Subject: Left hand for our service robots

Hello,

We build service robots and need a dexterous five-finger left hand, moved by small linear actuators inside the hand itself. It will handle tools, bottles and small parts, and stand at trade fairs. Visitors should see the drives working, so the back stays open. Some buyers will want a back cover later, so leave fixing points. At rest it should look like a relaxed human hand. We expect 100 hands a year. It is a middle-priced product: cost matters, but not ahead of strength.

Size: at most 250 mm from the arm's face to the longest fingertip, 90 mm across the palm and four fingers, 45 mm through the palm, and 750 g.

Any one fingertip must bear 20 N pushing it open, the thumb's tip 15 N and the palm 80 N. Each finger should press with 5 N continuously, anywhere in its travel, and close fully in 1.5 s unloaded. Thumb and index finger must pinch pad to pad. If power fails, the grip must stay.

The arm is 54 mm across. It ends in a 38 mm spigot, just under 8 mm long, with four radial M3 threads at 90 degrees, 4.2 mm from its shoulder. One four-pole L-coded M12 cordset (IEC 61076-2-111) runs outside the arm and brings 12 V and RS485: 8 A continuous, 15 A for a second. Our 24 V cordsets look the same and have all four poles live. Plugging one in must do no damage.

The hand works indoors, dry and reasonably clean. Our technicians must be able to change a finger with hand tools while the hand stays on its arm.

Our works has CNC machining, grinding, spark erosion, sheet metal, welding and printing. Regular suppliers cover castings, forgings, plastics and rubber moulding, gears, springs, heat treatment, coatings and electronics.

Regards,
Product management, service robots

# The design

**What 20 N at a fingertip asks of the drive**

The worst load is 20 N pushing a straight finger open. With segments of 37 and 24.5 mm and the load 22.2 mm above the last joint, the lever is 83.7 mm, so the knuckle sees 1.67 N m. It must hold that with the power off.

The brief asks for linear actuators, and the numbers agree: a 10 mm brushless motor in the knuckle gives 1.6 mN m, so it would need more than 1,000:1 before losses, plus a brake, inside a finger 17 mm thick. The actuators could pull tendons over pulleys of 8 mm radius, at 1,674 / 8 = 209 N, but a tendon only pulls, so something else must open the finger. A rod on a crank does both. A fine screw gives the force and the lock together. With a 0.5 mm lead on an M3 thread the lead angle is 3.4 degrees, so it cannot be driven backwards while friction stays above about 0.05. I expect about 0.1 for greased bronze on steel.

So each finger gets one electric cylinder with 10 mm of stroke. The motor through a 36:1 gearhead at 80 % gives 46 N mm, and I allow 40 N mm for 150 N of push. Unloaded, 45,000 / 36 = 1,250 rpm moves the rod at 10.4 mm/s, which closes the finger in 0.96 s.

**Four drives side by side**

The cylinders lie in one layer behind a central frame, between wrist and knuckles. The knuckles are 19 mm apart and fan out by 2.5 degrees a finger, so the cylinders' rear pins close up to 15.6 mm. That sets the width: the rear caps are 12.8 mm wide and leave just under 3 mm between neighbours. Motor, screw and rod are in line, about 72 mm between pins, 76 on the middle finger.

The rod is bronze and is its own nut on a hardened 420 stainless screw. Thrust must not reach the gearhead. It goes through a 3 x 8 mm ball thrust bearing into a mount, and from there through two loose cross pins into the housing. With cover, driver board, cap and guide pin off, those pins drop out and the drive slides out rearward.

**One rod, three joints**

The rod pushes a crank pin 7.6 mm from the knuckle. Its lever runs from 5.4 to 7.6 mm over 83 degrees, so 150 N gives 0.82 to 1.14 N m. A motor for each joint would not fit, so two crossed links bend the middle and end joints with the knuckle. The price is leverage. I estimate that the open index tip moves 20.1 mm for each millimetre of rod, so 20 N puts 20 x 20.1 = about 400 N on the rod. The bearing's static rating is 590 N.

The long link pushes with about 300 N in that pose, so the knuckle pin carries near 700 N. On two bushes 1.5 mm long that is 350 / (2 x 1.5) = 117 MPa. A bronze bush bears that standing still; moving at rated force it sees 43 MPa. From the middle of a bush to the fork's cheek is 2.4 mm, so the 2 mm pin bends at 350 x 2.4 / 0.785 = 1,070 MPa or more, and has to be a hardened dowel.

For the relaxed look, the long link's pin sits in a different place in each finger's middle knuckle. Near the open position the middle joint then bends from about 0 degrees on the index to 21 on the little finger. That costs four versions of one part. Two springs in each finger pull the middle joint open with 3.1 to 8.3 N each and take up the play up to that joint.

**A thumb that swings and bends**

The thumb needs to swing across the palm and to bend. One bought cylinder lies across the palm, on the front of the frame, and pushes a crank with a 5 mm offset: 10 mm of stroke is exactly 90 degrees. The other lies in the thumb's root, where there is only 38.5 mm between pins, so both units have the motor beside the screw. A crossed link makes the root follow the middle segment. The end joint stands square to the hub, so its coupling needs ball ends. With 15 N on the pad the bend cylinder carries about 136 N with the thumb straight, before the ball link's share.

**Metal where the load goes**

At 100 hands a year no die-casting or injection tool pays. The frame is milled from 7075, with inside corners for a 4 mm class cutter. Finger segments are round, so they are turned from 6061 and then milled. The knuckle brackets are 303 stainless, each located by a dowel that would see 400 / 3.14 = 127 MPa if it took the rod's push alone. Links and crank plates are laser-cut stainless with reamed holes. The palm shell is printed PA12, the fingertips are printed resin, and the tips' rubber pads are compression moulded.

Under the palm pad the shell is 2 mm thick on ribs and six 4 mm posts. If one post took all 80 N it would see 6.4 MPa.

Four M3 screws in two rows hold the frame in the wrist. Even with 20 N on all four fingertips at once, the front pair would pull about 620 N each. The wrist has a 38 mm bore, 8 mm deep, and four radial counterbored holes for the arm's threads.

**Power and the wire that has to move**

The M12 plug sits in the side of the wrist, so the cordset passes outside the arm. Four finger drives at 0.7 A and two thumb drives at 1.45 A make 5.7 A; the peaks add up to 12 A. The main board, on the palm side of the frame, has a slow 10 A fuse and one fuse for each drive. Two 40 V MOSFETs block swapped poles and anything over 13.6 V. The RS485 port's transceiver is chosen to bear 70 V, because a 24 V cord puts its voltage there too.

Each finger cylinder carries its own driver board and a plug-in lead. The thumb's bend lead has to cross the swing axis, so it makes a free loop over the upper bearing block and enters the shell through a rounded guide.

**Building it, and changing a finger**

Each finger is built with its cylinder, bracket and rear lug as one module. Thumb first, then the four modules go on the frame, then the main board, wrist, leads, shell and pad. To change a finger, the technician takes off the shell (four M2), unplugs one lead and undoes five screws from the palm side. Holes through the wrist let the key reach the lowest ones.

**Against the brief**

- Length: met, 124 + 37 + 24.5 + 32.8 = 218 mm of 250 with the middle finger straight.
- Width: met, about 81 mm of 90 across the fingers and 79 across the palm.
- Palm: met, about 40 mm of 45 from the cylinders' caps to the thumb's bearing blocks.
- Mass: budget 560 g, but the parts add up to nearer 640 g. Either is under 750 g; to be weighed.
- 20 N on a fingertip: holds on paper, to be tested. The knuckle pins and the frame are the thin spots. In the frame I estimate 160 MPa with 150 N on each rod; scaled to 400 N that is about 430 MPa, against a yield near 500, so the frame has to be worked out at the full load before release.
- 15 N on the thumb: not shown. The 136 N leaves out the ball link and is already close to the bend cylinder's rated 150 N. Both thumb cylinders' full loads have to be worked out and set against the maker's holding force, then tested.
- 80 N on the palm: the posts hold on paper. Bending of the ribs and the skin is still to be calculated, then tested.
- 5 N of press: I estimate 7.4 N at the worst place (index, open), before friction; to be tested.
- Closing time: 0.96 s at the motor's unloaded speed; to be tested with the screw's friction.
- Pinch: the pads should meet near 85 degrees of swing; to be tested.
- Grip without power: the screws lock; to be tested under vibration.
- Arm, plug and current: met, with 5.7 A of 8 A and peaks of 12 A of 15 A. 24 V cordset: to be tested.
- Finger change: possible on paper, to be tried on the first hand. The thumb comes off only after the index finger and the main board.
- Open back: met, nothing covers the finger cylinders there.
- Cover points: met, three bosses in the shell and a thread in the frame.
- Relaxed look: met by the graded curl.
- Cost: not costed; that must be done before release.

Some weak points stay open. An open finger holds 20 N but cannot close against it. Grip force is only inferred from motor current, within about 30 %. The pivots have no seals, which suits a dry room only. About 0.5 mm of play remains at the fingertips. The thumb's bend lead is bent tightly, so its bend radius and life must be settled with the wire's maker. The swing cylinder can only be unplugged with the main board unscrewed.

design.py (build123d, millimetres) builds the pieces and their assembly, and ends with product, the parts list, where each made piece names the folder of its shop programs. Its other words: bodies: what moves as one, the first standing still; joins: how the copies of a body hold; joints: a tree, each at 0 in the pose drawn; flexible: thin and springy; stops: copies that meet at the end of a range; loops: pins that close a linkage; couples: gears, screws, belts and cables; springs: their two ends; cables: drawn only; order: each copy with the way it comes from, and how far; show: about six seconds of the product at work; stands: false if it is held, hung or bolted down; mounted: what a wall, door or bench holds; part_of: the larger machine; yearly: how many are made in a year; spec: the ratings, loads, sizes and flows of such a product; drives: what moves each axis; tools: tool points with their payload. Part 1 of 3:

FILE: design.py
"""Five-finger left robot hand, driven by six micro electric cylinders; the back stands open.
z runs from wrist to fingertips, x from little finger to thumb, +y out of the palm."""
import math
from collections import defaultdict

from build123d import *


# ---------------------------------------------------------------- pins, bushes and threads
PIN, PIN_TIGHT, PIN_FREE = 2, 1.98, 2.03  # m6 dowel pin; its hole where it is pressed in, and where it runs
PRESS = 0.02  # a made shaft is this much over its reamed hole
PLAY = 0.04  # and this much under it where it runs
BUSH = dict(bore=PIN_FREE, seat=3, fit=-0.03, length=1.5, flange=4.4, rim=0.25)  # bonded in pairs on a pin, so that the bores keep their size and line
SHAFT_BUSH = dict(bore=4, seat=5, fit=PRESS, length=2.2, flange=6.4, rim=0.25)
SWING_BUSH = dict(bore=3.03, seat=5, fit=PRESS, length=4.8, flange=7, rim=0.45)  # the thumb's swing only rocks, with up to 320 N on a bush: 22 MPa
SIDE_GAP = 0.35  # between a tongue and each cheek of its fork; the bush's flange leaves 0.1 of it
LINK_T, LINK_W, LINK_EYE = 2.28, 3, 2
FINGER_LINK_T, LINK_SLOT = 1.52, 1.7  # both links of a finger, and their slots in the blue knuckles
CORNER, WIDE_CORNER = 2.1, 3.3  # inside corners, for cutters of 3.969 and 6.35
PITCH = {1.6: 0.35, 2: 0.4, 2.5: 0.45, 3: 0.5}
CLEAR = {1.6: 1.8, 2: 2.2, 2.5: 2.7, 3: 3.4}
REAM_STOCK, REAM_ROOM, SEAT_PLAY = 0.2, 0.6, 0.06
PRINT_GAP = 0.2  # room beside a printed face
SINK, LEAD_IN, EYE_LEAD = 4.6, 0.3, 0.15  # countersink for ISO 10642 M2; chamfer of a reamed hole, and of one in thin metal

# ---------------------------------------------------------------- wrist
WRIST_D, WRIST_ROUND, WRIST_H = 54, 15.5, 39.5
WRIST_FLARE = [(WRIST_ROUND, 53.9, 53.9, 26.9, 0), (19, 55.4, 53.1, 25.6, 0), (23, 58.3, 50.8, 22.2, -0.2), (30.5, 64.7, 45.2, 14.8, -0.6), (WRIST_H, 70.8, 38, 6.5, -1)]  # z, width, depth, corner, middle in y
SOCKET_D, SOCKET_DEPTH = 38, 8  # H7, for the arm's spigot
HOLLOW_D, DECK_Z, DECK_TOP = 46, 22, 25
ARM_SCREW_Z, ARM_SCREW_SEAT, ARM_SCREW_BORE = 4.2, 22, 6  # four radial ISO 4762 M3
WRIST_POCKETS = [(DECK_TOP, 55.8, 35, 13, -1), (31, 60.4, 35, 8, -1), (35.5, 64.6, 35, 5, -1)]  # floor, width, depth, corner, middle in y
WRIST_UNDERCUT, UNDERCUT_SAW = [(DECK_TOP, 30, 21.2), (30, 34, 19.4)], 25  # floor, roof and reach from the middle of the grooves that thin the long walls
FOOT_SCREWS_X, FOOT_ROWS_Y, FRAME_THREAD_L = (-14.8, 14.8), (-0.3, 6.2), 5.8  # two rows of M3 hold the frame
FRAME_DOWELS, FRAME_DOWEL_L = [(-9, 1), (9, 1)], 3.6
DECK_WINDOWS = [(-13, 13, -17.5, -6.5, 5), (-17.5, 6, 10.3, 15.7, 2.5)]  # x0, x1, y0, y1, corner; the second passes the supply
KEY_WAY_D = 2.6  # lets a key reach each rear lug's screws, so that a finger is changed with the hand on its arm
INLET_Z, INLET_TURN, INLET_SEAT, INLET_THREAD = 15, 45, (26, 14.5), 12  # M12 x 1 panel plug, IEC 61076-2-111, in the side below the thumb; radius and diameter of its spot face

# ---------------------------------------------------------------- fingers: (y, z) pairs are measured from the joint that they belong to
FINGER_Y, FINGER_PITCH, FAN = -6, 19, 2.5
FINGERS = {  # knuckle's height, knuckle to the cylinder's rear pin, knuckle's bend as drawn, the key's side; link pin in the blue knuckle, and keys on the palm side
    "little": dict(height=117.2, drop=76.2, bend=-2, pin=(-4.2, -5.2), key=-1),
    "ring": dict(height=120, drop=76.2, bend=-2, pin=(-4.1, -4.25), key=1),
    "middle": dict(height=124, drop=80.2, bend=0, pin=(-4, -3.7), key=-1),
    "index": dict(height=120, drop=76.2, bend=1, pin=(-3.9, -2.8), key=1),
}
KNUCKLE_OPEN = -3.5  # with the rod drawn in against its buffer
FIRST_L, SECOND_L = 37, 24.5
CRANK_PIN, CRANK_T, CRANK_EYE, CRANK_GAP = (-6.3, -4.2), 1.2, 2.1, 0.08  # faces and upper edge are ground; the gap is that to the roof
CRANK_SPAN, CRANK_PIN_L, CRANK_JOURNAL, CRANK_LEAD = 6.4, 8.7, 2.5, 0.05  # the plates stop on the pin's shoulders, 0.1 short of each cheek, and its ends lie under their faces
CRANK_EYE_D = CRANK_JOURNAL + 0.03  # in the rod
LONG_LINK, LONG_ANCHOR = 38, (3.2, -3.2)  # from the knuckle bracket to the blue knuckle; its lever is short while the finger is straight
LINK_BOW = (4, 0.55)  # where and how far the long link gives way to the knuckle pin
SPRING_WIRE, SPRING_D, SPRING_L, SPRING_LEGS = 0.5, 3.5, 29.6, (4.5, 10.4)  # two pull each middle joint open, from the crank plates to the link's pin, and take up all play before it
HOOK_D, HOOK_BEND = 2.05, 1  # inside a hook, and radius of the bends in its leg
HOOK_SLOT, HOOK_SAW = 0.7, (0.1, -3.7, 11)  # keeps the upper hook in the blue knuckle; y and z from the link's pin, and diameter, of the saw that cuts it
SPRING_X = (CRANK_SPAN - HOOK_SLOT) / 2  # both hooks and the coil lie in this plane, beside the long link
STUD_AT, STUD_NECK, STUD_HEAD = (-0.3, 4.5), 1.5, (2.4, 0.5)  # each crank plate carries the stud for one lower hook
SHORT_LINK, SHORT_ANCHOR, TIP_PIN = 24, (4, -1), (-3.6, -3)  # from the first segment to the tip
FIRST_SHAPE = [(7.9, -6.5), (8.4, 24), (8.25, FIRST_L + 7)]  # radius, z: a barrel
FIRST_FORK, FIRST_BORE, FORK_LEAD = 9, 8.8, 0.5  # the chamfer leads the crank plates in
ROOF_Z, ROOF_SLOPE = 6.5, 0.17  # of the lower fork; the crank plates bear on it
FORK_FLOOR = 5.6  # below the pin, in all upper forks
LINK_WAY_D, LINK_WAY_Y = 6.35, -4  # room for the long link
NECK_WAY = (3.6, 3.969)  # y and diameter of the room in which it swings past the neck
FIRST_HOLLOW = (14.8, 8.6, 29.8)  # diameter, from, to: room for the springs
SPRING_WAY = (2.4, -4.8, 3.969)  # x, y and diameter of the room in which each spring's leg passes the upper neck
ACCESS_D, ANCHOR_DEPTH, KNOCK_OUT = 2.4, 1.2, 1.2
PUNCH_D = 1.6  # in the far cheek, so that the long link's pin can be driven out again
BAND_R, BAND_Z, HEEL = 7.6, (7.9, 12.9), (8.6, -3.6)  # blue knuckle
SPIGOT_D, SPIGOT_L, SPIGOT_BORES = 12, 4.5, [(7.2, 6.5), (8.4, 8.4)]  # diameter, floor
KNUCKLE_EAR, KNUCKLE_SAW = 2.8, (6, -3.5, 25)  # y, z and diameter of the saw that slots the tongue
KEY_SAW, KEY_DEPTH, KEY_SEAT, KEY_PROUD = 13, 2.2, 2.4, 1
KEY_SUNK = 0.2  # a key on the palm side lies under the gripping face
SECOND_R, SECOND_FORK, CHEEK_TOP = 7.55, 6.8, 5.3
TIP_LEAN, NAIL_DEPTH = 1.7, 0.35
FINGER_TIP = dict(radius=7.15, band=(6.2, 14.2), heel=(7.4, -3.8), fork=SECOND_FORK, pin=TIP_PIN, slot=LINK_SLOT, saw=(3.5, -5.7, 20), spigot=9, length=18.6, pad=(0, 0, TIP_LEAN))  # pad: its turn and tilt from +y, and the plane that it stands above
TIP_SPIGOT_L, TIP_FLAT, TIP_FLOOR, TIP_EAR = 6, 0.8, 1.5, 3.6
TIP_ROWS = [(0, 1, 0), (0.2, 0.98, 0), (0.42, 0.92, 0.15), (0.62, 0.82, 0.4), (0.8, 0.65, 0.7), (0.92, 0.44, 0.9), (0.98, 0.23, 1), (1, 0.05, 1)]  # shares of length, radius and lean
TIP_PAD, TIP_PAD_SUNK, TIP_PAD_PROUD = (0.54, 0.2, 0.86), 0.8, 0.4  # shares: half its width, its lower and its upper end
BRACKET_TONGUE, BRACKET_EAR, BRACKET_SLOT, BRACKET_SLOT_Z = CRANK_SPAN - 2 * SIDE_GAP, 2.6, 2.2, -5.5  # the link's faces stay clear of the slot's
FOOT_W, FOOT_Y, FOOT_Z, FOOT_SCREW_X = 12.4, (2.1, 7.4), (-14.4, -8.2), 4
TAIL_W, TAIL_T, TAIL_Z, TAIL_SCREW_Z = 6.4, 2.4, -20.3, -17.5  # the tail's screw takes the rod's prying
FOOT_MID = sum(FOOT_Z) / 2

# ---------------------------------------------------------------- finger cylinder: z along the rod, +y toward the palm
STROKE, LEAD = 10, 0.5
REAR_Y, REAR_EYE_Z, REAR_TONGUE, REAR_EYE = -7.5, -4, 3, 2.4  # REAR_Y: from the finger's axis
BODY, BODY_L, BODY_CHAMFER, BELLY_CHAMFER = (12.4, 13), 45.3, 1.3, 0.5
NOSE, NOSE_Z, NOSE_CHAMFER, CYLINDER_L = (10, 10.6), 48.3, 0.9, 64.5
BELLY = BODY[1] / 2
CAP, CAP_Z, CAP_FLOOR = (12.8, 13.4), (-1.2, 2.6), 0.4  # a cup over the motor's end
CAP_SCREW, CAP_THREAD_L = (4.5, 4.8), 4.8  # one M1.6 in each corner
MOTOR_D, MOTOR_Z, GEARHEAD_L, MOTOR_NOSE, MOTOR_NOSE_L = 10, (0.6, 37.6), 11, 5, 2
KEEPER_X, KEEPER_L, KEEPER_STEP = 4.4, 10, 2.1  # two loose pins under the cover lie in steps of the motor mount, and take thrust and torque
MOUNT_FLOOR, MOUNT_BORE = 3.1, 8.05
BEARING_Z, BEARING_D, BEARING_W, WASHER_T = MOTOR_Z[1] + MOUNT_FLOOR, 8, 3.5, 1  # thrust ball bearing F3-8M
SCREW_D, SCREW_TAIL, SCREW_COLLAR, SCREW_END, TANG = 3, 0.9, (6, 0.9), 62.3, (0.8, 1.6)
MOUNT_L, END_PLAY = MOUNT_FLOOR + BEARING_W + SCREW_COLLAR[1], 0.05
COLLAR_BUSH_T, COLLAR_BUSH_HUB, COLLAR_BUSH_BORE = 0.7, (5, 0.7), SCREW_D + 0.03  # it centres the screw and takes its pull
SHOULDER_Z = MOTOR_Z[1] + MOUNT_L + END_PLAY + COLLAR_BUSH_T
ROD_D, ROD_HOLE, ROD_EYE_W, ROD_THREAD_L = 5, 5.3, 3.2, 16  # the rod is its own nut
CORD, BUFFER_BORE = 1, 4.5  # O-rings seal the rod; two more, stretched over it and over the collar bush, cushion both ends of its stroke
HEAD_Z, HEAD_D, HEAD_L = SHOULDER_Z + CORD, 7.15, 3.4
SCREW_RUN_OUT = HEAD_Z - BEARING_Z - 0.4  # where the thread ends
CHAMBER_D, CHAMBER_END = 7.2, HEAD_Z + HEAD_L + STROKE + CORD
GUIDE_D, GUIDE_FOOT, GUIDE_SLOT = 2, 2, 2.05
ARM_L, ARM_W, ARM_Y, MAGNET = 4.5, 4.8, 5.4, (3, 1)  # the guide pin's arm trails the magnet under the board
GUIDE_PEG, MAGNET_SEAT = GUIDE_D - 0.03, MAGNET[0] + 0.05  # both are bonded
GLAND_D, GLAND_L, ROD_BUSH_D, ROD_BUSH_L = 6.6, 1.2, 7.5, 1.5
COVER_Z, COVER_W, COVER_H, COVER_WALL, COVER_ROUND = (6.5, 56.5), (11.4, 9.8), 4.8, 0.8, 3
COVER_FRONT_H, COVER_FLAP_Z = 4, 62.2  # the front passes under the bracket's tail, and a flap covers the guide
DRIVER_Z, DRIVER_T, DRIVER_LIFT, DRIVER_SCREWS_Z, DRIVER_BOSS = (8.2, 55.4), 0.8, 1.1, (20.6, 36.2), 3.4
FLEX_T, FLEX_Z, FLEX_WAY, FLEX_SOCKET, FLEX_SOCKET_Z = 0.15, 3.6, (5.6, 9), (9, 3.4, 1), 9.2  # the motor's flex lead; width and end of its slot
FLEX_NECK, FLEX_TAIL = 5, 7.5  # its width in the slot, and from above the belly to the 14-way socket
LEAD_Z, LEAD_SOCKET, LEAD_PLUG_H = 25.2, (6, 3.2, 4.6), 6  # width, depth and height; Molex Pico-Clasp
LUG_W, LUG_SLOT, LUG_FOOT_Y, LUG_FOOT_Z, LUG_BACK = 6.4, 3.1, 12, (-14.7, -4.3), -3.5
LUG_SCREWS_Z, LUG_THREAD_L = (-12, -7), 5.3

# ---------------------------------------------------------------- palm
FRAME_BACK, WINDOW_FLOOR, WEB_BACK, FRAME_FRONT, BASE_TOP, RIB_CLEAR = -4, 0.6, 0.8, 4, 39.5, 6.4
BUTTRESS = (7, 9.4, 33.8)  # width, front and top of the two that take the front row of screws
BOSS_Y, RIM_W, FRAME_BOSSES = 0, 1.6, [(60, 66.4), (93.8, 99.6)]  # from and to in z: two bosses beside the shell's, joined by a rim as high as they are
RIM_X = (-27.6, -29, -30.8)  # its inner side: below the lower boss, above it, and at the top
FRAME_WINGS = [(-38.2, 92.8, 1), (-38.2, 82, 30), (-37.2, 66.8, 1)], [(-36.1, 58.8, 1), (-33.4, 40.2, 1)]  # x, z: the web runs on to the shell's wall between the bosses
COVER_SCREW = (-32.6, 96.8)  # in the upper one
SWING_ROOM, SWING_FLOOR = (-4, 23, 44, 65.8), 2.5  # the swing cylinder rocks into it; its floor ties the ribs and the thumb's bearings together
BASE_WINDOW = (-2.2, 2.2, 28, 41.5)
FRAME_WINDOW = (-26.6, -19.6, 40.5, 55)  # x0, x1, z0, z1
LEAD_WINDOWS = dict(little=(-28.8, -21.6, 67, 92.5), ring=(-14, -3.6, 69, 95), middle=(3.6, 14, 69, 95), index=(21.6, 30.4, 70.5, 95.5))
SHELL_SCREWS = [(-29.8, 63.5), (-7.5, 43), (0, 108.5), (18.5, 108.5)]  # x, z
SHELL_ROWS = [(WRIST_H, 35.4, 35.4, 18, 6.5), (55, 37.9, 37, 18.3, 7), (67, 39.3, 38, 18, 8.5), (82, 40.3, 38.5, 16.5, 11), (94, 40.3, 38.5, 15, 12), (106, 39.3, 38.5, 13.8, 11), (122, 37.2, 38, 11.5, 9)]  # z, left, right, front, right corner
SHELL_CORNER, SHELL_WALL, SHELL_POST, SHELL_SEAT = 6.5, 1.6, 6.4, 2
SHELL_BEVEL = [(-41, 109.5), (-33, 117.5), (-41, 117.5)]  # x, z: the side wall turns in toward the little finger
SHELL_CREST = [(-45, 116), (-19, 117), (9.5, 121), (28, 117.4), (45, 92.6)]  # x, z; it falls toward the thumb
KNUCKLE_ROOM, THUMB_NOTCH = 8.9, (22, 78, 9)  # x, z, corner
FAIRLEAD_AT, FAIRLEAD = (29.4, 11.8, 83), (4, 1.4)  # groove and wall of the rounded guide that keeps the thumb's lead off the notch
PALM_PAD, PALM_PAD_AT, PALM_PAD_LEAN, PALM_PAD_T = (51, 36, 6), (-5.5, 15.6, 86), 6.1, 1.5  # width, height, corner; it lies in a shallow seat
PALM_SKIN, PALM_RIB, PALM_RIB_Y, PALM_POST = 2, 1.6, 10.8, 4  # under the pad's seat; the ribs end above plugs, leads and the board's parts
PALM_RIBS_X, PALM_RIBS_Z, PALM_POSTS = (-18, 0, 18), (71.5, 81, 90.7, 97.8), [(-18, 71.5), (18, 71.5), (-18, 106)]  # three posts stand on the frame, three more on the board's screws
THUMB_DENT, DENT_R, DENT_L = (43.9, 10.1, 97), 10, 30  # takes the root of the bent thumb
COVER_BOSSES, COVER_BOSS = [(-36.1, 62.5), (-37.7, 96.5), (35.8, 90)], 6  # for the screws of a back cover, which this open version goes without
BOARD_W, BOARD_Z, BOARD_T, BOARD_LIFT = (64, 48), (77.7, 85.7, 103.6), 1.2, 2  # a wide strip below a narrow one
BOARD_SCREWS, BOARD_NOTCH = [(-12.3, 97.8), (0, 90.7), (12.3, 97.8)], 2.7  # the notch clears the screw in the ring finger's tail
BOARD_TOP, BOARD_SCREW_HEAD = FRAME_FRONT + BOARD_LIFT + BOARD_T, 2  # the head of an ISO 4762 M2
SOCKETS_X, SIDE_SOCKET_Z = dict(little=-25.4, ring=-13.3, swing=0, middle=13.3, index=25.4), 94.5
SOCKETS = {"Finger": (9.8, 6.1, 1.5), "Thumb": (12, 7.6, 2), "Supply": (16, 7.6, 2)}  # width, depth and pitch; Molex Pico-Lock
SOCKET_H, SOCKET_WALL, SOCKET_BACK, PLUG_GRIP = 2, 1, 0.5, 1.5  # SOCKET_BACK: from the board's edge

# ---------------------------------------------------------------- thumb: (x, z) pairs are in the link's own plane, +x on its outer side
SWING_AT, SWING_CRANK, SWING_Z = (30, 15), (-5, -5), 60
SWING_SPAN, SWING_T, SWING_CHAMFER, SWING_SHAFT, SWING_GAP = (46, 64), 11.2, 2, 3, 0.5  # a bush's flange leaves 0.05 of the gap to each block
BLOCK_H, BLOCK_R, BLOCK_SCREW_X, SEAT = 5, 5.2, 3, 0.8
EYE_SAW, SHAFT_SEAT, CRANK_HOLE_L = (7, 1.5, 20), SWING_SHAFT - 0.03, 8.5  # the saw that slots the bracket for the bend cylinder's eye
SWING_SHAFT_L, SWING_SLOT = 28, 4.4  # the shaft is h6
SWING_REAR_Y, SWING_LUG_X, SWING_LUG_FOOT, SWING_LUG_SCREW = 9.8, (-5, 2.4), 2.5, (-3, 5.6)
SWING_LUG_THREAD_L = 3.2  # blind, so that the rib behind the lug keeps its edge whole
THUMB_Y, ROOT_AT, ROOT_LEAN, ROOT_L = 12, (45, 52.5), 40, 44
HUB_BEND, THUMB_L = 6.5, 27.5
ROOT_ROWS = [(-7, -5.5, 12.2), (5, -9, 13.4), (19, -14, 14.1), (33, -19.5, 14.3), (42, -21.5, 14), (53, -21.5, 13)]  # z, x0, x1
ROOT_HALF, ROOT_EDGE, ROOT_ROOM, ROOT_BOSS = 10.5, 8, 8.7, 4.2
ROOT_SHAFT, SHAFT_THREAD_L, ROOT_SEAT, ROOT_HEAD = 4, 5.4, 2, (5, 1.5)
OIL_HOLE, LEAD_GATE_Z = (8.5, 35), 21  # in the rounded edge below the hub, over the rod's eye; how far the inner side stands open for the lead
LEAD_LOOP_AT, LEAD_LOOP_WAY = (2.5, 3, 73.5), (-2, -1, 1)  # from the swing axis: the bend lead's service loop lies free over the upper bearing block, and unwinds as the thumb swings
HUB_D, HUB_T, HUB_BORE, HUB_FLOOR = 16, 2, 6, 0.6
BEND_REAR, BEND_ANCHOR = (6.5, 2.4), (-12.3, 0)  # on the swing bracket, square to the root as drawn
BALL_WAY = (-5, 14, 5.556)  # x, top and diameter of the room that lets the ball link in
BALL_RELIEF = (-3.1, 12, 6.35)  # y, floor and diameter of the room in which it swings past the bore's rim
BEND_TRAVEL = 8.5  # of the stroke, ended by the controller: the thumb is then at the palm
ANCHOR_L, ANCHOR_SHANK, ANCHOR_D, ANCHOR_HEAD = 5, 2.5, 3, (4.2, 0.8)
THUMB_CRANK, BALL_ANCHOR = (6.5, -3.8), (-4.2, -3.3)  # from the hub: on the middle segment, and on the root
THUMB_SHAPE = [(9.9, -6.5), (9.9, 14), (9.2, THUMB_L + CHEEK_TOP)]
THUMB_SLOT_FLOOR = (12, -2), (-12, 13)
THUMB_FLATS_Z, THUMB_BORE, THUMB_SLOT, THUMB_EAR = 17, 10, 5, 3.9
THUMB_TIP = dict(radius=8.8, band=(6.2, 11.8), heel=(9.4, -4.2), fork=SECOND_FORK, pin=(-3, -2.7), slot=3.6, saw=(3.3, -5.7, 20), spigot=12, length=18.5, pad=(70, 35, 8))
THUMB_PAD = [(0, 3.4, 4.9), (1.2, 10.4, 3.2)]  # x, z and radius of its two ends; it lies on the side that closes, and runs up the dome
UNIT_L, UNIT_BARREL, UNIT_T, UNIT_EYE = 38.5, 10, 10.6, (2.3, 3)  # thumb cylinder: between pins, drawn in
BALL_D, BALL_W, BALL_EYE = 3.8, 3, (5.4, 2.2)
SLEEVE_BORE, SLEEVE_D, SLEEVE_PLAY = 2.1, 2.5, 0.1  # drawn tube; a sleeve on each side keeps the lower ball in the middle of its pin
SLEEVE_L = ROOT_ROOM - BALL_W / 2 - SLEEVE_PLAY


# ---------------------------------------------------------------- sketch and feature helpers
def belt(*circles):
    """The face inside a band wrapped anticlockwise round circles (x, y, r); r < 0 is an inside corner, 0 a sharp one."""
    spans = []
    for (x0, y0, r0), (x1, y1, r1) in zip(circles, circles[1:] + circles[:1]):
        out = math.atan2(y1 - y0, x1 - x0) - math.acos((r0 - r1) / math.hypot(x1 - x0, y1 - y0))
        way = Vector(math.cos(out), math.sin(out))
        spans.append((Vector(x0, y0) + way * r0, Vector(x1, y1) + way * r1))
    edges = []
    for (a, b), (c, _), circle in zip(spans, spans[1:] + spans[:1], circles[1:] + circles[:1]):
        edges.append(Edge.make_line(a, b))
        if circle[2]:
            edges.append(Edge.make_tangent_arc(b, (b - a).normalized(), c))
    return Face(Wire(edges))


def outline(*corners):
    """The face inside anticlockwise corners (x, y) or (x, y, radius)."""
    points, circles = [Vector(c[0], c[1]) for c in corners], []
    for k, corner in enumerate(corners):
        before, after = (points[k - 1] - points[k]).normalized(), (points[(k + 1) % len(points)] - points[k]).normalized()
        r = corner[2] if len(corner) > 2 else 0
        centre = points[k] + (before + after).normalized() * (r / math.sin(math.radians(before.get_angle(after)) / 2))
        circles.append((centre.X, centre.Y, math.copysign(r, after.cross(before).Z)))
    return belt(*circles)


def across(plane, face, start, end, mode=Mode.ADD):
    """Extrudes a face drawn on Plane.XY, YZ or XZ from start to end along the third axis."""
    way = Vector(*map(abs, plane.z_dir))
    add(Solid.extrude((plane * face).translate(way * start), way * (end - start)), mode=mode)


def box(xs, ys, zs, mode=Mode.ADD):
    add(Solid.make_box(xs[1] - xs[0], ys[1] - ys[0], zs[1] - zs[0], Plane((xs[0], ys[0], zs[0]))), mode=mode)


def boss(at, way, d, length, mode=Mode.ADD):
    add(Solid.make_cylinder(d / 2, length, Plane(at, z_dir=way)), mode=mode)


def hole(at, way, d, depth=60):
    boss(at, way, d, depth, Mode.SUBTRACT)


def tapped(at, way, d, depth):
    """A blind thread, and the drilled hole that goes three pitches deeper."""
    hole(at, way, d, depth)
    hole(at, way, d - PITCH[d], depth + 3 * PITCH[d])


def reamed(at, way, d, depth):
    """A blind fit, and the drilled hole that goes a little deeper."""
    hole(at, way, d, depth)
    hole(at, way, round(d - REAM_STOCK, 1), depth + REAM_ROOM)


def sink(at, way, d):
    """A 90 degree cone, d across at a point of the surface."""
    add(Solid.make_cone(d / 2 + 0.1, 0, d / 2 + 0.1, Plane(Vector(at) - way * 0.1, z_dir=way)), mode=Mode.SUBTRACT)


def countersunk(at, way):
    hole(at, way, CLEAR[2], 8)
    sink(at, way, SINK)


def cross_hole(at, way, d, width, lead=LEAD_IN):
    """A reamed hole through a width about a point, with a lead-in at each mouth."""
    hole(Vector(at) - way * 15, way, d, 30)
    for side in (way, -way):
        sink(Vector(at) - side * width / 2, side, d + 2 * lead)


def spin(profile, mode=Mode.ADD):
    """Revolves half a section, drawn in (radius, z), about z."""
    revolve(Plane.XZ * profile, Axis.Z, mode=mode)


def barrel(shape, edge=0.3):
    """Half the section of a barrel: an arc through three (radius, z) points; the upper edge is broken."""
    (r0, z0), (r1, z1), (r2, z2) = shape
    side = Edge.make_three_point_arc((r0, z0), (r1, z1), (r2, z2 - edge))
    ends = Wire.make_polygon([(r2, z2 - edge), (r2 - edge, z2), (0, z2), (0, z0), (r0, z0)], close=False)
    return Face(Wire([side, *ends.edges()]))


def barrel_radius(shape, z):
    return sum(r * math.prod((z - other) / (at - other) for _, other in shape if other != at) for r, at in shape)


def turned(point, angle):
    """A (y, z) point of a link after the link has bent by an angle toward +y."""
    c, s = math.cos(math.radians(angle)), math.sin(math.radians(angle))
    return point[0] * c + point[1] * s, point[1] * c - point[0] * s


def coupled(anchor, pin, reach, link, bend):
    """The bend that a crossed link gives to the next joint, a reach further on."""
    y, z = turned(anchor, -bend)
    far, crank = math.hypot(y, z - reach), math.hypot(*pin)
    spread = math.acos((far**2 + crank**2 - link**2) / (2 * far * crank))
    return math.degrees(math.atan2(y, z - reach) % math.tau + spread - math.atan2(*pin) % math.tau)


X, Y, Z = Vector(1, 0, 0), Vector(0, 1, 0), Vector(0, 0, 1)
CUT, KEEP = Mode.SUBTRACT, Mode.INTERSECT


def knuckle_place(finger):
    k = list(FINGERS).index(finger) - 1.5
    return Pos(k * FINGER_PITCH, FINGER_Y, FINGERS[finger]["height"]) * Rot(0, k * FAN, 0)


def on_frame(finger, x, z):
    """The frame's (x, z) of a point given from a finger's knuckle."""
    at = (knuckle_place(finger) * Pos(x, 0, z)).position
    return at.X, at.Z


# ---------------------------------------------------------------- wrist and palm
FRAME_SCREWS = [(x, y) for x in FOOT_SCREWS_X for y in FOOT_ROWS_Y]
INLET_WAY = X.rotate(Axis.Z, INLET_TURN)
INLET_AT = INLET_WAY * INLET_SEAT[0] + Z * INLET_Z


def undercut(reach):
    """The centres between which the saw runs along one long wall, then along the other."""
    width, _, corner, middle = WRIST_POCKETS[0][1:]
    return [[(end * (width / 2 - corner - 4), middle + side * (reach - UNDERCUT_SAW / 2)) for end in (-1, 1)] for side in (-1, 1)]


def wrist_flare():
    with BuildPart() as flare:
        for z, width, depth, corner, middle in WRIST_FLARE:
            with BuildSketch(Plane.XY.offset(z)), Locations((0, middle)):
                RectangleRounded(width, depth, corner)
        loft()
    return flare.part


def make_wrist():
    with BuildPart() as wrist:
        add(wrist_flare())
        r, socket = WRIST_D / 2, SOCKET_D / 2
        spin(outline((socket + 0.5, 0), (r - 0.3, 0), (r, 0.3), (r, WRIST_ROUND), (socket, WRIST_ROUND), (socket, 0.5)))
        hole((0, 0, SOCKET_DEPTH), Z, HOLLOW_D, DECK_Z - SOCKET_DEPTH)
        for floor, width, depth, corner, middle in WRIST_POCKETS:
            with BuildSketch(Plane.XY.offset(floor)), Locations((0, middle)):
                RectangleRounded(width, depth, corner)
            extrude(amount=WRIST_H, mode=CUT)
        for way in (X, Y, -X, -Y):
            hole((0, 0, ARM_SCREW_Z), way, CLEAR[3])
            hole(way * ARM_SCREW_SEAT + Z * ARM_SCREW_Z, way, ARM_SCREW_BORE)
        for floor, top, reach in WRIST_UNDERCUT:
            for ends in undercut(reach):
                across(Plane.XY, belt(*[(x, y, UNDERCUT_SAW / 2) for x, y in ends]), floor, top, CUT)
        for places, d in ((FRAME_SCREWS, CLEAR[3]), (FRAME_DOWELS, PIN_FREE)):
            for x, y in places:
                hole((x, y, DECK_TOP), -Z, d, DECK_TOP - DECK_Z)
        for x, z in LUG_SCREWS:
            hole((x, 0, z), Y, KEY_WAY_D)
        hole(INLET_AT, INLET_WAY, INLET_SEAT[1])
        hole(INLET_AT, -INLET_WAY, INLET_THREAD, 6)
        for window in DECK_WINDOWS:
            across(Plane.XY, pocket(*window), DECK_Z, DECK_TOP, CUT)
    return wrist.part


BLOCKS_Z = (SWING_SPAN[0] - SWING_GAP - BLOCK_H / 2, SWING_SPAN[1] + SWING_GAP + BLOCK_H / 2)
SWING_REAR_X = SWING_AT[0] + SWING_CRANK[0] - math.sqrt(UNIT_L**2 - (SWING_AT[1] + SWING_CRANK[1] - SWING_REAR_Y) ** 2)
SWING_LUG_SCREWS = [(SWING_REAR_X + SWING_LUG_SCREW[0], SWING_Z + side * SWING_LUG_SCREW[1]) for side in (-1, 1)]
BLOCK_SCREWS = [(SWING_AT[0] + side * BLOCK_SCREW_X, z) for z in BLOCKS_Z for side in (-1, 1)]


def frame_outline():
    crest = [(*on_frame(f, side * (FOOT_W / 2 + 1.4), FOOT_Z[1]), 1 if high else CORNER) for f, highs in zip(reversed(FINGERS), ((1, 0), (1, 1), (0, 1), (0, 1))) for side, high in zip((1, -1), highs)]
    (x0, _), (x1, z1) = SHELL_SCREWS[0], COVER_SCREW
    wings = [corner for wing, above, below in zip(FRAME_WINGS, (x1 - 1.8, x0 - 2.8), (x0 - 2.8, -29.6)) for corner in ((above, wing[0][1], CORNER), *wing, (below, wing[-1][1], CORNER))]
    left = [(-35.4, 103.5, 2), (x1 - 1.8, z1 + 3.7, CORNER), *wings, (-29.6, 35, 1), (-27.5, 31.5, CORNER)]
    right = [(27.5, 31.5, CORNER), (29.6, 35, 1), (29.6, 40, CORNER), (36.2, 40, 1), (36.2, 70.5, 1), (32.5, 74.5, CORNER), (32.5, 96, CORNER), (35.3, 105.5, 2)]
    return outline((-27.5, DECK_TOP), (27.5, DECK_TOP), *right, *crest, *left)


def frame_rim():
    (low, middle, top), ((z0, z1), (z2, z3)), foot = RIM_X, FRAME_BOSSES, BASE_TOP - 1.5
    bend = (z1 + z2) / 2
    inner = [(low, foot), (low, z1 - 1.4, 2), (middle, z1 + CORNER, WIDE_CORNER), (middle, bend, 30), (top, z3, 1)]
    outer = [(-40, z3), (-40, z2), (top - 1.2, z2, CORNER), (middle - RIM_W, bend, 30), (middle - RIM_W, z1, CORNER), (-40, z1), (-40, z0), (low - RIM_W, z0, CORNER), (low - RIM_W, foot)]
    return outline(*inner, *outer)


def frame_ribs():
    """The base and three ribs that stand between the cylinders."""
    names, comb = list(FINGERS), []
    for a, b in reversed(list(zip(names, names[1:]))):
        top = min(FINGERS[f]["height"] for f in (a, b)) + FOOT_Z[1] - 1
        (ax, at), (bx, bt) = ((on_frame(f, side * RIB_CLEAR, BASE_TOP - FINGERS[f]["height"])[0], on_frame(f, side * RIB_CLEAR, top - FINGERS[f]["height"])[0]) for f, side in ((a, 1), (b, -1)))
        comb += [(bx, BASE_TOP, WIDE_CORNER), (bt, top, 1), (at, top, 1), (ax, BASE_TOP, WIDE_CORNER)]
    return outline((-40, DECK_TOP), (40, DECK_TOP), (40, BASE_TOP), *comb, (-40, BASE_TOP))


def frame_seat(finger, x0, x1, z0, z1):
    return outline(*[(*on_frame(finger, x, z), CORNER) for x, z in ((x0, z0), (x1, z0), (x1, z1), (x0, z1))])


def bracket_seats(finger):
    """For the foot, and for its tail."""
    foot, tail = FOOT_W / 2 + SEAT_PLAY, TAIL_W / 2 + SEAT_PLAY
    return frame_seat(finger, -foot, foot, FOOT_Z[0] - CORNER, 0), frame_seat(finger, -tail, tail, TAIL_Z - CORNER, FOOT_MID)


def lug_seat(finger):
    """The lug stands on its lower wall, which takes the thrust."""
    half, drop = LUG_W / 2 + CORNER, FINGERS[finger]["drop"]
    return frame_seat(finger, -half - 5 * (finger == "little"), half + 5 * (finger == "index"), LUG_FOOT_Z[0] - drop, 5 - drop)


def buttress(x):
    width, _, top = BUTTRESS
    return outline((x - width / 2, DECK_TOP), (x + width / 2, DECK_TOP), (x + width / 2, top, 2), (x - width / 2, top, 2))


def thumb_seats():
    (x0, x1), reach = SWING_LUG_X, SWING_LUG_SCREW[1] + 4.6
    blocks = [pocket(SWING_AT[0] - BLOCK_R - 5, 42, z - BLOCK_H / 2 - SEAT_PLAY, z + BLOCK_H / 2 + SEAT_PLAY) for z in BLOCKS_Z]
    return [pocket(SWING_REAR_X + x0 - SEAT_PLAY, SWING_REAR_X + x1 + SEAT_PLAY, SWING_Z - reach, SWING_Z + reach), *blocks]


def pocket(x0, x1, z0, z1, r=CORNER):
    return outline((x0, z0, r), (x1, z0, r), (x1, z1, r), (x0, z1, r))


BRACKET_SCREWS = [on_frame(finger, side * FOOT_SCREW_X, FOOT_MID) for finger in FINGERS for side in (-1, 1)]
BRACKET_DOWELS = [on_frame(finger, 0, FOOT_MID) for finger in FINGERS]
TAIL_SCREWS = {finger: on_frame(finger, 0, TAIL_SCREW_Z) for finger in FINGERS}
LUG_SCREWS = [on_frame(finger, 0, z - size["drop"]) for finger, size in FINGERS.items() for z in LUG_SCREWS_Z]
FRAME_THREADS = [*SHELL_SCREWS, COVER_SCREW, *BOARD_SCREWS]
BRACKET_SEAT_Y, LUG_SEAT_Y = FINGER_Y + FOOT_Y[1], FINGER_Y + REAR_Y + LUG_FOOT_Y
PALM_PAD_PLANE = Plane(PALM_PAD_AT, x_dir=-X, z_dir=Y.rotate(Axis.X, PALM_PAD_LEAN))


def make_palm_frame():
    with BuildPart() as frame:
        across(Plane.XZ, frame_ribs(), FRAME_BACK, WEB_BACK)
        across(Plane.XZ, frame_rim(), BOSS_Y, WEB_BACK)
        across(Plane.XZ, frame_outline(), FRAME_BACK, FRAME_FRONT, KEEP)
        across(Plane.XZ, frame_outline(), WEB_BACK, FRAME_FRONT)
        for x in FOOT_SCREWS_X:
            across(Plane.XZ, buttress(x), FRAME_FRONT, BUTTRESS[1])
        for window in (FRAME_WINDOW, BASE_WINDOW, *LEAD_WINDOWS.values()):
            across(Plane.XZ, pocket(*window), WINDOW_FLOOR, FRAME_FRONT, CUT)
        across(Plane.XZ, pocket(*SWING_ROOM), SWING_FLOOR, FRAME_FRONT, CUT)
        for finger in FINGERS:
            for seat in bracket_seats(finger):
                across(Plane.XZ, seat, WEB_BACK, BRACKET_SEAT_Y, CUT)
            across(Plane.XZ, lug_seat(finger), FRAME_BACK, LUG_SEAT_Y, CUT)
        for seat in thumb_seats():
            across(Plane.XZ, seat, FRAME_FRONT - SEAT, FRAME_FRONT, CUT)
        for places, y, way in ((BRACKET_SCREWS, FRAME_FRONT, -Y), (BLOCK_SCREWS, WEB_BACK, Y)):
            for x, z in places:
                countersunk((x, y, z), way)
        for places, d in ((BRACKET_DOWELS, PIN_FREE), ([*LUG_SCREWS, *TAIL_SCREWS.values()], CLEAR[2.5]), (FRAME_THREADS, 2)):
            with BuildSketch(Plane.XZ), Locations(*places):
                Circle(d / 2)
            extrude(amount=FRAME_FRONT, both=True, mode=CUT)
        for x, z in SWING_LUG_SCREWS:
            tapped((x, FRAME_FRONT - SEAT, z), -Y, 2, SWING_LUG_THREAD_L)
        for x, y in FRAME_SCREWS:
            tapped((x, y, DECK_TOP), Z, 3, FRAME_THREAD_L)
        for x, y in FRAME_DOWELS:
            reamed((x, y, DECK_TOP), Z, PIN_TIGHT, FRAME_DOWEL_L)
    return frame.part


def shell_body(wall):
    sections = []
    for z, left, right, front, corner in SHELL_ROWS:
        face = outline((wall - left, -3), (right - wall, -3), (right - wall, front - wall, corner - wall), (wall - left, front - wall, SHELL_CORNER - wall))
        sections.append(face.outer_wire().translate((0, 0, z)))
    return Solid.make_loft(sections)


def thumb_dent(r):
    with BuildPart() as dent:
        spin(outline((0, -DENT_L), (r, -DENT_L), (r, r, r - 1), (0, r)))
    return dent.part.translate(THUMB_DENT)


def make_fairlead():
    """A horseshoe under the shell's face, open toward the frame and chamfered along the lead."""
    (groove, wall), height = FAIRLEAD, 3
    with BuildPart() as guide:
        box((-groove / 2 - wall, groove / 2 + wall), (-groove / 2, groove), (-height / 2, height / 2))
        across(Plane.XY, belt((0, 0, groove / 2), (0, -groove, groove / 2)), -height, height, CUT)
        chamfer(guide.edges().filter_by(GeomType.CIRCLE), wall / 2)
    return guide.part.translate(FAIRLEAD_AT)


def palm_pad_outline(gap=0):
    width, height, corner = PALM_PAD
    return pocket(-width / 2 - gap, width / 2 + gap, -height / 2 - gap, height / 2 + gap, corner + gap)


def make_palm_pad():
    with BuildPart() as pad:
        extrude(palm_pad_outline(), PALM_PAD_T, dir=Z)
    return pad.part


def make_palm_ribs():
    """All that carries a grip from the pad's seat down to the frame."""
    (left, *_, right), low, half = PALM_RIBS_X, PALM_RIBS_Z[0], PALM_RIB / 2
    with BuildPart() as ribs:
        extrude(PALM_PAD_PLANE.offset(-PALM_SKIN) * palm_pad_outline(SHELL_WALL), 3 * PALM_SKIN, dir=PALM_PAD_PLANE.z_dir)
        for x in PALM_RIBS_X:
            box((x - half, x + half), (PALM_RIB_Y, 25), (low, 115))
        for z in PALM_RIBS_Z:
            start = -45 if z == PALM_RIBS_Z[-1] else left - half  # only the last clears the supply's wires, and goes on to the side wall
            box((start, right + half), (PALM_RIB_Y, 25), (z - half, z + half))
        for places, foot in ((PALM_POSTS, FRAME_FRONT), (BOARD_SCREWS, BOARD_TOP + BOARD_SCREW_HEAD)):
            for x, z in places:
                boss((x, foot, z), Y, PALM_POST, 25 - foot)
    return ribs.part


def make_palm_shell():
    names = list(FINGERS)
    steps = [(x, FINGERS[f]["height"] - KNUCKLE_ROOM - SHELL_WALL) for k, f in enumerate(names) for x in ((k - 2) * FINGER_PITCH - 10 * (k == 0), (k - 1) * FINGER_PITCH + 10 * (k == 3))]
    with BuildPart() as room:
        across(Plane.XZ, outline((steps[0][0], 30), (steps[-1][0], 30), *[p for k, p in reversed(list(enumerate(steps)))]), -5, 25)
        box((-50, 50), (-5, FRAME_FRONT + 0.4), (30, 130))
        add(shell_body(SHELL_WALL), mode=KEEP)
        add(thumb_dent(DENT_R + SHELL_WALL), mode=CUT)
        (x0, z0), (x1, z1) = SHELL_CREST[-2:]
        across(Plane.XZ, outline((x0 - 2, z0), (x1 - 2, z1), (x1, z0)), FRAME_FRONT + 0.4, 25, CUT)
        for x, z in SHELL_SCREWS:
            hole((x, FRAME_FRONT, z), Y, SHELL_POST)
        for x, z in COVER_BOSSES:
            hole((x, -5, z), Y, COVER_BOSS, 8.5)
        add([make_fairlead(), make_palm_ribs()], mode=CUT)
    with BuildPart() as shell:
        add(shell_body(0))
        add(room.part, mode=CUT)
        add(thumb_dent(DENT_R), mode=CUT)
        extrude(PALM_PAD_PLANE * palm_pad_outline(PRINT_GAP), PALM_PAD_T, dir=PALM_PAD_PLANE.z_dir, mode=CUT)
        across(Plane.XZ, outline((-45, WRIST_H + PRINT_GAP), (45, WRIST_H + PRINT_GAP), *reversed(SHELL_CREST)), 0, 25, KEEP)
        across(Plane.YZ, outline((25, 105.5), (25, 125), (-1, 125), (-1, 117.5)), -45, -30, CUT)
        across(Plane.XZ, outline(*SHELL_BEVEL), -5, 25, CUT)
        for finger in FINGERS:
            hole((knuckle_place(finger) * Pos(0, -2, -0.2)).position, (0, 1, 0.1), 2 * KNUCKLE_ROOM, 30)
        x, z, corner = THUMB_NOTCH
        across(Plane.XZ, outline((x, 30), (50, 30), (50, z + 8), (x, z, corner)), -5, 25, CUT)
        for x, z in SHELL_SCREWS:
            hole((x, 0, z), Y, CLEAR[2] + PRINT_GAP)
            hole((x, FRAME_FRONT + SHELL_SEAT, z), Y, 4.3)
        for x, z in COVER_BOSSES:
            hole((x, 0, z), Y, 1.6, 3)
    return shell.part


def board_outline():
    """Seen from the palm, so x runs toward the little finger."""
    (wide, slim), (low, step, top), (x, z) = (w / 2 for w in BOARD_W), BOARD_Z, TAIL_SCREWS["ring"]
    notch = [(BOARD_NOTCH - x, top, 0.5), (BOARD_NOTCH - x, z - BOARD_NOTCH, 2.5), (-BOARD_NOTCH - x, z - BOARD_NOTCH, 2.5), (-BOARD_NOTCH - x, top, 0.5)]
    return outline((-wide, low, 1), (wide, low, 1), (wide, step, 1), (slim, step, 1), (slim, top, 1), *notch, (-slim, top, 1), (-slim, step, 1), (-wide, step, 1))


def make_main_board():
    with BuildPart() as board:
        with BuildSketch():
            add(board_outline())
            with Locations(*BOARD_SCREWS):
                Circle(CLEAR[2] / 2, mode=CUT)
        extrude(amount=BOARD_T)
    return board.part


# ---------------------------------------------------------------- finger
def roof(y):
    return y, ROOF_Z + ROOF_SLOPE * y

def first_outline():
    """From the side: the cheeks are rounded toward the palm, where the knuckle and the next band swing past."""
    low, top = FIRST_SHAPE[0][1], FIRST_SHAPE[2][1] - FIRST_L
    return belt((-10, low, 0), (0, 0, -low), (9, 3, 0), (9, FIRST_L - 3, 0), (0, FIRST_L, top), (-10, FIRST_L + top, 0))


def fork_mouth():
    half, low = FIRST_FORK / 2, FIRST_SHAPE[0][1]
    return outline((-half - 2 * FORK_LEAD, low - FORK_LEAD), (half + 2 * FORK_LEAD, low - FORK_LEAD), (half, low + FORK_LEAD), (-half, low + FORK_LEAD))


def make_first_segment():
    with BuildPart() as segment:
        spin(barrel(FIRST_SHAPE))
        hole((0, 0, FIRST_SHAPE[0][1]), Z, FIRST_BORE)
        hole((0, 0, FIRST_HOLLOW[1]), Z, FIRST_HOLLOW[0], FIRST_HOLLOW[2] - FIRST_HOLLOW[1])
        hole((0, LINK_WAY_Y, FIRST_HOLLOW[2]), Z, LINK_WAY_D)
        hole((0, NECK_WAY[0], FIRST_HOLLOW[1]), -Z, NECK_WAY[1])
        for side in (-1, 1):
            hole((side * SPRING_WAY[0], SPRING_WAY[1], FIRST_HOLLOW[2]), Z, SPRING_WAY[2])
        across(Plane.YZ, first_outline(), -10, 10, KEEP)
        across(Plane.YZ, outline((-10, -10), (10, -10), roof(10), roof(-10)), -FIRST_FORK / 2, FIRST_FORK / 2, CUT)
        across(Plane.XZ, fork_mouth(), -10, 10, CUT)
        box((-FIRST_FORK / 2, FIRST_FORK / 2), (-10, 10), (FIRST_L - FORK_FLOOR, 50), CUT)
        for z in (0, FIRST_L):
            cross_hole((0, 0, z), X, PIN_TIGHT, 2 * barrel_radius(FIRST_SHAPE, z))
        hole((0, *LONG_ANCHOR), X, ACCESS_D)
        hole((0, *LONG_ANCHOR), -X, PUNCH_D)
        reamed((10, SHORT_ANCHOR[0], FIRST_L + SHORT_ANCHOR[1]), -X, PIN_TIGHT, 10 + FIRST_FORK / 2 + ANCHOR_DEPTH)
        hole((0, SHORT_ANCHOR[0], FIRST_L + SHORT_ANCHOR[1]), -X, KNOCK_OUT)
    return segment.part


def crank_outline(gap=CRANK_GAP):
    corner = 0.6
    below = (corner + gap) * math.hypot(1, ROOF_SLOPE)
    return belt((*CRANK_PIN, CRANK_EYE), (0, 0, 2.7), *[(y, z - below, corner) for y, z in map(roof, (3.4, -5.9))])


CRANK_HOLES = [(0, 0, EYE_LEAD), (*STUD_AT, EYE_LEAD), (*CRANK_PIN, CRANK_LEAD)]


def make_crank_plate():
    with BuildPart() as plate:
        extrude(crank_outline(), CRANK_T, dir=Z)
        for x, y, lead in CRANK_HOLES:
            cross_hole((x, y, CRANK_T / 2), Z, PIN_TIGHT, CRANK_T, lead)
    return plate.part


def crank_pin_profile():
    r, journal, half, shoulder = PIN / 2, CRANK_JOURNAL / 2, CRANK_PIN_L / 2, CRANK_SPAN / 2
    end = [(journal, shoulder), (r, shoulder), (r, half - 0.25), (r - 0.1, half), (0, half)]
    return outline(*[(x, -z) for x, z in reversed(end)], *end)


def make_crank_pin():  # hardened and ground
    with BuildPart() as pin:
        spin(crank_pin_profile())
    return pin.part


def stud_profile():
    """The plate's inner face lies on z = 0."""
    r, neck, (head, t), low = PIN / 2, STUD_NECK / 2, STUD_HEAD, -CRANK_T
    return outline((0, low), (r - 0.1, low), (r, low + 0.25), (r, 0), (neck, 0), (neck, HOOK_SLOT), (head / 2, HOOK_SLOT), (head / 2, HOOK_SLOT + t), (0, HOOK_SLOT + t))


def make_spring_stud():  # pressed in on a flat anvil, flush with the plate's outer face
    with BuildPart() as stud:
        spin(stud_profile())
    return stud.part


def link_outline(length, first_eye):
    waist, more = LINK_W / 2 + 2, round(first_eye - PIN) / 2
    near, far = 2.6 + 2 * more, length - 2.6
    return belt((0, 0, LINK_EYE + more), (near, -waist, -2), (far, -waist, -2), (length, 0, LINK_EYE), (far, waist, -2), (near, waist, -2))


def long_link_outline():
    (at, bow), waist, far = LINK_BOW, LINK_W / 2 + 2, LONG_LINK - 2.6
    return belt((0, 0, LINK_EYE), (at, -bow, LINK_W / 2), (far, -waist, -2), (LONG_LINK, 0, LINK_EYE), (far, waist, -2), (at, waist - bow, -2))


def make_link(face, length, thickness=LINK_T, first_eye=PIN_FREE):
    with BuildPart() as link:
        extrude(face, thickness, dir=Z)
        for x, d in ((0, first_eye), (length, PIN_FREE)):
            cross_hole((x, 0, thickness / 2), Z, d, thickness, EYE_LEAD)
    return link.part


def make_long_link():
    return make_link(long_link_outline(), LONG_LINK, FINGER_LINK_T)


def make_short_link():
    return make_link(link_outline(SHORT_LINK, PIN_FREE), SHORT_LINK, FINGER_LINK_T)


def key_centre(side):
    return side * (BAND_R - KEY_DEPTH + KEY_SAW / 2), BAND_Z[1]


def knuckle_outline(finger):
    under = BAND_Z[0]
    return belt((-10, HEEL[1], 0), (-HEEL[0], HEEL[1], 0), (*FINGERS[finger]["pin"], LINK_EYE), (0, 0, KNUCKLE_EAR), (2.65, 4.2, -CORNER), (2.65, under - CORNER, -CORNER), (10, under, 0), (10, 20, 0), (-10, 20, 0))


def knuckle_profile():
    spigot, (under, top) = (SPIGOT_D - PLAY) / 2, BAND_Z
    return outline((0, -7.5), (HEEL[0] - 1, -7.5), (HEEL[0] - 1, HEEL[1] - 0.4), (HEEL[0], HEEL[1] + 0.8), (BAND_R, under - 1), (BAND_R, top), (spigot, top), (spigot, top + SPIGOT_L - 0.4), (spigot - 0.3, top + SPIGOT_L), (0, top + SPIGOT_L))


def tongue(width, under, slot, saw, pin):
    """Cuts a turned blank down to a slotted tongue, with seats for two bushes and a hole for the link's pin."""
    for side in (-1, 1):
        box(sorted((side * width / 2, side * 12)), (-12, 12), (-12, under), CUT)
    hole((-slot / 2, saw[0], saw[1]), X, saw[2], slot)
    cross_hole((0, 0, 0), X, BUSH["seat"], width)
    hole((12, *pin), -X, PIN_TIGHT)


def hook_saw_centre(finger):
    y, z = FINGERS[finger]["pin"]
    return y + HOOK_SAW[0], z + HOOK_SAW[1]


def make_blue_knuckle(finger):
    with BuildPart() as knuckle:
        spin(knuckle_profile())
        across(Plane.YZ, knuckle_outline(finger), -10, 10, KEEP)
        for d, floor in SPIGOT_BORES:
            hole((0, 0, floor), Z, d)
        tongue(FIRST_FORK - 2 * SIDE_GAP, BAND_Z[0], LINK_SLOT, KNUCKLE_SAW, FINGERS[finger]["pin"])
        for side in (-1, 1):
            hole((side * SPRING_X - HOOK_SLOT / 2, *hook_saw_centre(finger)), X, HOOK_SAW[2], HOOK_SLOT)
        hole((-KEY_SEAT / 2, *key_centre(FINGERS[finger]["key"])), X, KEY_SAW, KEY_SEAT)
    return knuckle.part


def make_little_knuckle():
    return make_blue_knuckle("little")


def make_ring_knuckle():
    return make_blue_knuckle("ring")


def make_middle_knuckle():
    return make_blue_knuckle("middle")


def make_index_knuckle():
    return make_blue_knuckle("index")


def fork_outline(length, radius, low):
    """A second segment from the side: its cheeks are rounded toward the palm, where the tip's band swings past."""
    return belt((-12, low, 0), (radius + 1, low, 0), (radius + 1, length - 7, 0), (0, length, CHEEK_TOP), (-12, length + CHEEK_TOP, 0))


SECOND_BORE_Z = SECOND_L - FORK_FLOOR + 0.3


def second_profile():
    low, top, bore = BAND_Z[1], SECOND_L + CHEEK_TOP, SPIGOT_D / 2
    return outline((bore + LEAD_IN, low), (BAND_R, low), (SECOND_R, top - 0.3), (SECOND_R - 0.3, top), (0, top), (0, SECOND_BORE_Z), (bore, SECOND_BORE_Z), (bore, low + LEAD_IN))


def make_second_segment(key_side):
    with BuildPart() as segment:
        spin(second_profile())
        across(Plane.YZ, fork_outline(SECOND_L, SECOND_R, BAND_Z[1] - 1), -10, 10, KEEP)
        box((-SECOND_FORK / 2, SECOND_FORK / 2), (-10, 10), (SECOND_L - FORK_FLOOR, 40), CUT)
        cross_hole((0, 0, SECOND_L), X, PIN_TIGHT, 2 * SECOND_R)
        hole((-KEY_SEAT / 2, *key_centre(key_side)), X, KEY_SAW, KEY_SEAT)
    return segment.part


def make_back_keyed_segment():
    return make_second_segment(-1)


def make_palm_keyed_segment():
    return make_second_segment(1)


def key_outline(low=0, high=KEY_PROUD):
    """A disc key; x is its height above the seat's lowest point, and its ends stand so far out of the finger."""
    r = KEY_SAW / 2 - 0.05
    ends = [(r + 0.05 - math.sqrt(r * r - z * z), z) for z in (-4.2, 4.1)]
    back = Edge.make_three_point_arc(ends[1], (0.05, 0), ends[0])
    top = Wire.make_polygon([ends[0], (KEY_DEPTH + low, -4.2), (KEY_DEPTH + high, 4.1), ends[1]], close=False)
    return Face(Wire([back, *top.edges()]))


def make_key(*heights):
    with BuildPart() as key:
        extrude(key_outline(*heights), LINK_T, dir=Z)
    return key.part


def make_sunk_key():
    return make_key(-KEY_SUNK, -KEY_SUNK)


def tip_outline(size):
    under, (heel_r, heel_z) = size["band"][0], size["heel"]
    return belt((-12, heel_z, 0), (-heel_r, heel_z, 0), (*size["pin"], LINK_EYE + 0.2), (0, 0, TIP_EAR), (TIP_EAR + CORNER, under - CORNER, -CORNER), (12, under, 0), (12, 25, 0), (-12, 25, 0))


def tip_profile(size):
    r, spigot, (under, top), (heel_r, heel_z) = size["radius"], size["spigot"] / 2, size["band"], size["heel"]
    return outline((0, -5.5), (heel_r - 0.8, -5.5), (heel_r - 0.8, heel_z - 0.2), (heel_r, heel_z + 0.8), (r, under - 3), (r, top), (spigot, top), (spigot, top + TIP_SPIGOT_L - 0.4), (spigot - 0.4, top + TIP_SPIGOT_L), (0, top + TIP_SPIGOT_L))


def make_tip_knuckle(size=FINGER_TIP):
    with BuildPart() as knuckle:
        spin(tip_profile(size))
        across(Plane.YZ, tip_outline(size), -12, 12, KEEP)
        tongue(size["fork"] - 2 * SIDE_GAP, size["band"][0], size["slot"], size["saw"], size["pin"])
        box((size["spigot"] / 2 - TIP_FLAT, 12), (-12, 12), (size["band"][1], 30), CUT)  # clocks the tip
        hole((0, 0, size["band"][0] + TIP_FLOOR), Z, size["spigot"] - 3)
    return knuckle.part


def make_thumb_knuckle():
    return make_tip_knuckle(THUMB_TIP)


def pad_place(size):
    """The pad's own frame in the tip's; it is moulded and put in along its y."""
    turn, tilt, _ = size["pad"]
    return Rot(0, 0, turn) * Rot(tilt, 0, 0)


def tip_body(size, sink=0, frame=Location()):
    """The dome as it stands in a frame, moved along that frame's y."""
    planes = [Plane(Pos(0, sink, 0) * frame.inverse() * Pos(0, lean * TIP_LEAN, z * size["length"]) * Rot(0, 0, 90)) for z, _, lean in TIP_ROWS]
    return Solid.make_loft([Wire.make_circle(r * size["radius"], plane) for (_, r, _), plane in zip(TIP_ROWS, planes)])


def tip_pad_outline(size, gap=0):
    if size is THUMB_TIP:
        return belt(*[(x, z, r + gap) for x, z, r in THUMB_PAD])
    half, low, high = TIP_PAD[0] * size["radius"] + gap, TIP_PAD[1] * size["length"] - gap, TIP_PAD[2] * size["length"] + gap
    return outline((-half, low, 1.5), (half, low, 1.5), (half, high, 0.95 * half), (-half, high, 0.95 * half))


def tip_pad_blank(size, gap=0):
    """All that stands over the pad's seat, in the pad's frame."""
    with BuildPart() as blank:
        across(Plane.XZ, tip_pad_outline(size, gap), size["pad"][2], 16)
        add(tip_body(size, -TIP_PAD_SUNK, pad_place(size)), mode=CUT)
    return blank.part


def make_finger_pad(size=FINGER_TIP):
    with BuildPart() as pad:
        add(tip_pad_blank(size))
        add(tip_body(size, TIP_PAD_PROUD, pad_place(size)), mode=KEEP)
    return pad.part


def make_thumb_pad():
    return make_finger_pad(THUMB_TIP)


def make_fingertip(size=FINGER_TIP):
    socket, length = size["spigot"] / 2 + PRINT_GAP, size["length"]
    with BuildPart() as nail:
        across(Plane.XZ, pocket(-0.52 * size["radius"], 0.52 * size["radius"], 0.19 * length, 0.85 * length, 0.4 * size["radius"]), -12, 0)
        add(tip_body(size, NAIL_DEPTH), mode=CUT)
    with BuildPart() as tip:
        add(tip_body(size))
        add(nail.part, mode=CUT)
        add(pad_place(size) * tip_pad_blank(size, PRINT_GAP / 2), mode=CUT)
        with BuildSketch():
            Circle(socket)
            with Locations((socket - TIP_FLAT, 0)):
                Rectangle(5, 20, align=(Align.MIN, Align.CENTER), mode=CUT)
        extrude(amount=TIP_SPIGOT_L + 0.4, mode=CUT)
    return tip.part


def make_thumb_tip():
    return make_fingertip(THUMB_TIP)


def bracket_outline():
    (y0, y1), (z0, z1), tail = FOOT_Y, FOOT_Z, FOOT_Y[1] - TAIL_T
    foot = [(y0, z0, 0), (tail - CORNER, z0 - CORNER, -CORNER), (tail, TAIL_Z, 0), (y1, TAIL_Z, 0), (y1, z1, 0)]
    return belt(*foot, (*LONG_ANCHOR, CRANK_EYE), (0, 0, BRACKET_EAR), (y0 - WIDE_CORNER, z1 - 0.4, -WIDE_CORNER))


def make_knuckle_bracket():
    with BuildPart() as bracket:
        across(Plane.YZ, bracket_outline(), -FOOT_W / 2, FOOT_W / 2)
        for side in (-1, 1):
            box(sorted((side * BRACKET_TONGUE / 2, side * 10)), (-10, 10), (FOOT_Z[1], 10), CUT)
            box(sorted((side * TAIL_W / 2, side * 10)), (-10, 10), (TAIL_Z, FOOT_Z[0]), CUT)
            hole((side * FOOT_SCREW_X, FOOT_Y[1], FOOT_MID), -Y, 2)
        box((-BRACKET_SLOT / 2, BRACKET_SLOT / 2), (-10, 10), (BRACKET_SLOT_Z, 10), CUT)
        cross_hole((0, 0, 0), X, BUSH["seat"], BRACKET_TONGUE)
        cross_hole((0, *LONG_ANCHOR), X, PIN_TIGHT, BRACKET_TONGUE, EYE_LEAD)
        hole((0, FOOT_Y[1], FOOT_MID), -Y, PIN_TIGHT)
        hole((0, FOOT_Y[1], TAIL_SCREW_Z), -Y, 2.5)
    return bracket.part


def bush_profile(size):
    """The flange's chamfers lead the tongue into its fork, and the pin into the bore."""
    bore, seat, flange, rim, lead = size["bore"] / 2, (size["seat"] + size["fit"]) / 2, size["flange"] / 2, size["rim"], EYE_LEAD
    outside = [(seat - 0.15, -size["length"]), (seat, 0.3 - size["length"]), (seat, 0), (flange, 0), (flange, rim - lead), (flange - lead, rim)]
    return outline((bore, -size["length"]), *outside, (bore + lead, rim), (bore, rim - lead))


def make_bush(size=BUSH):
    with BuildPart() as bush:
        spin(bush_profile(size))
    return bush.part
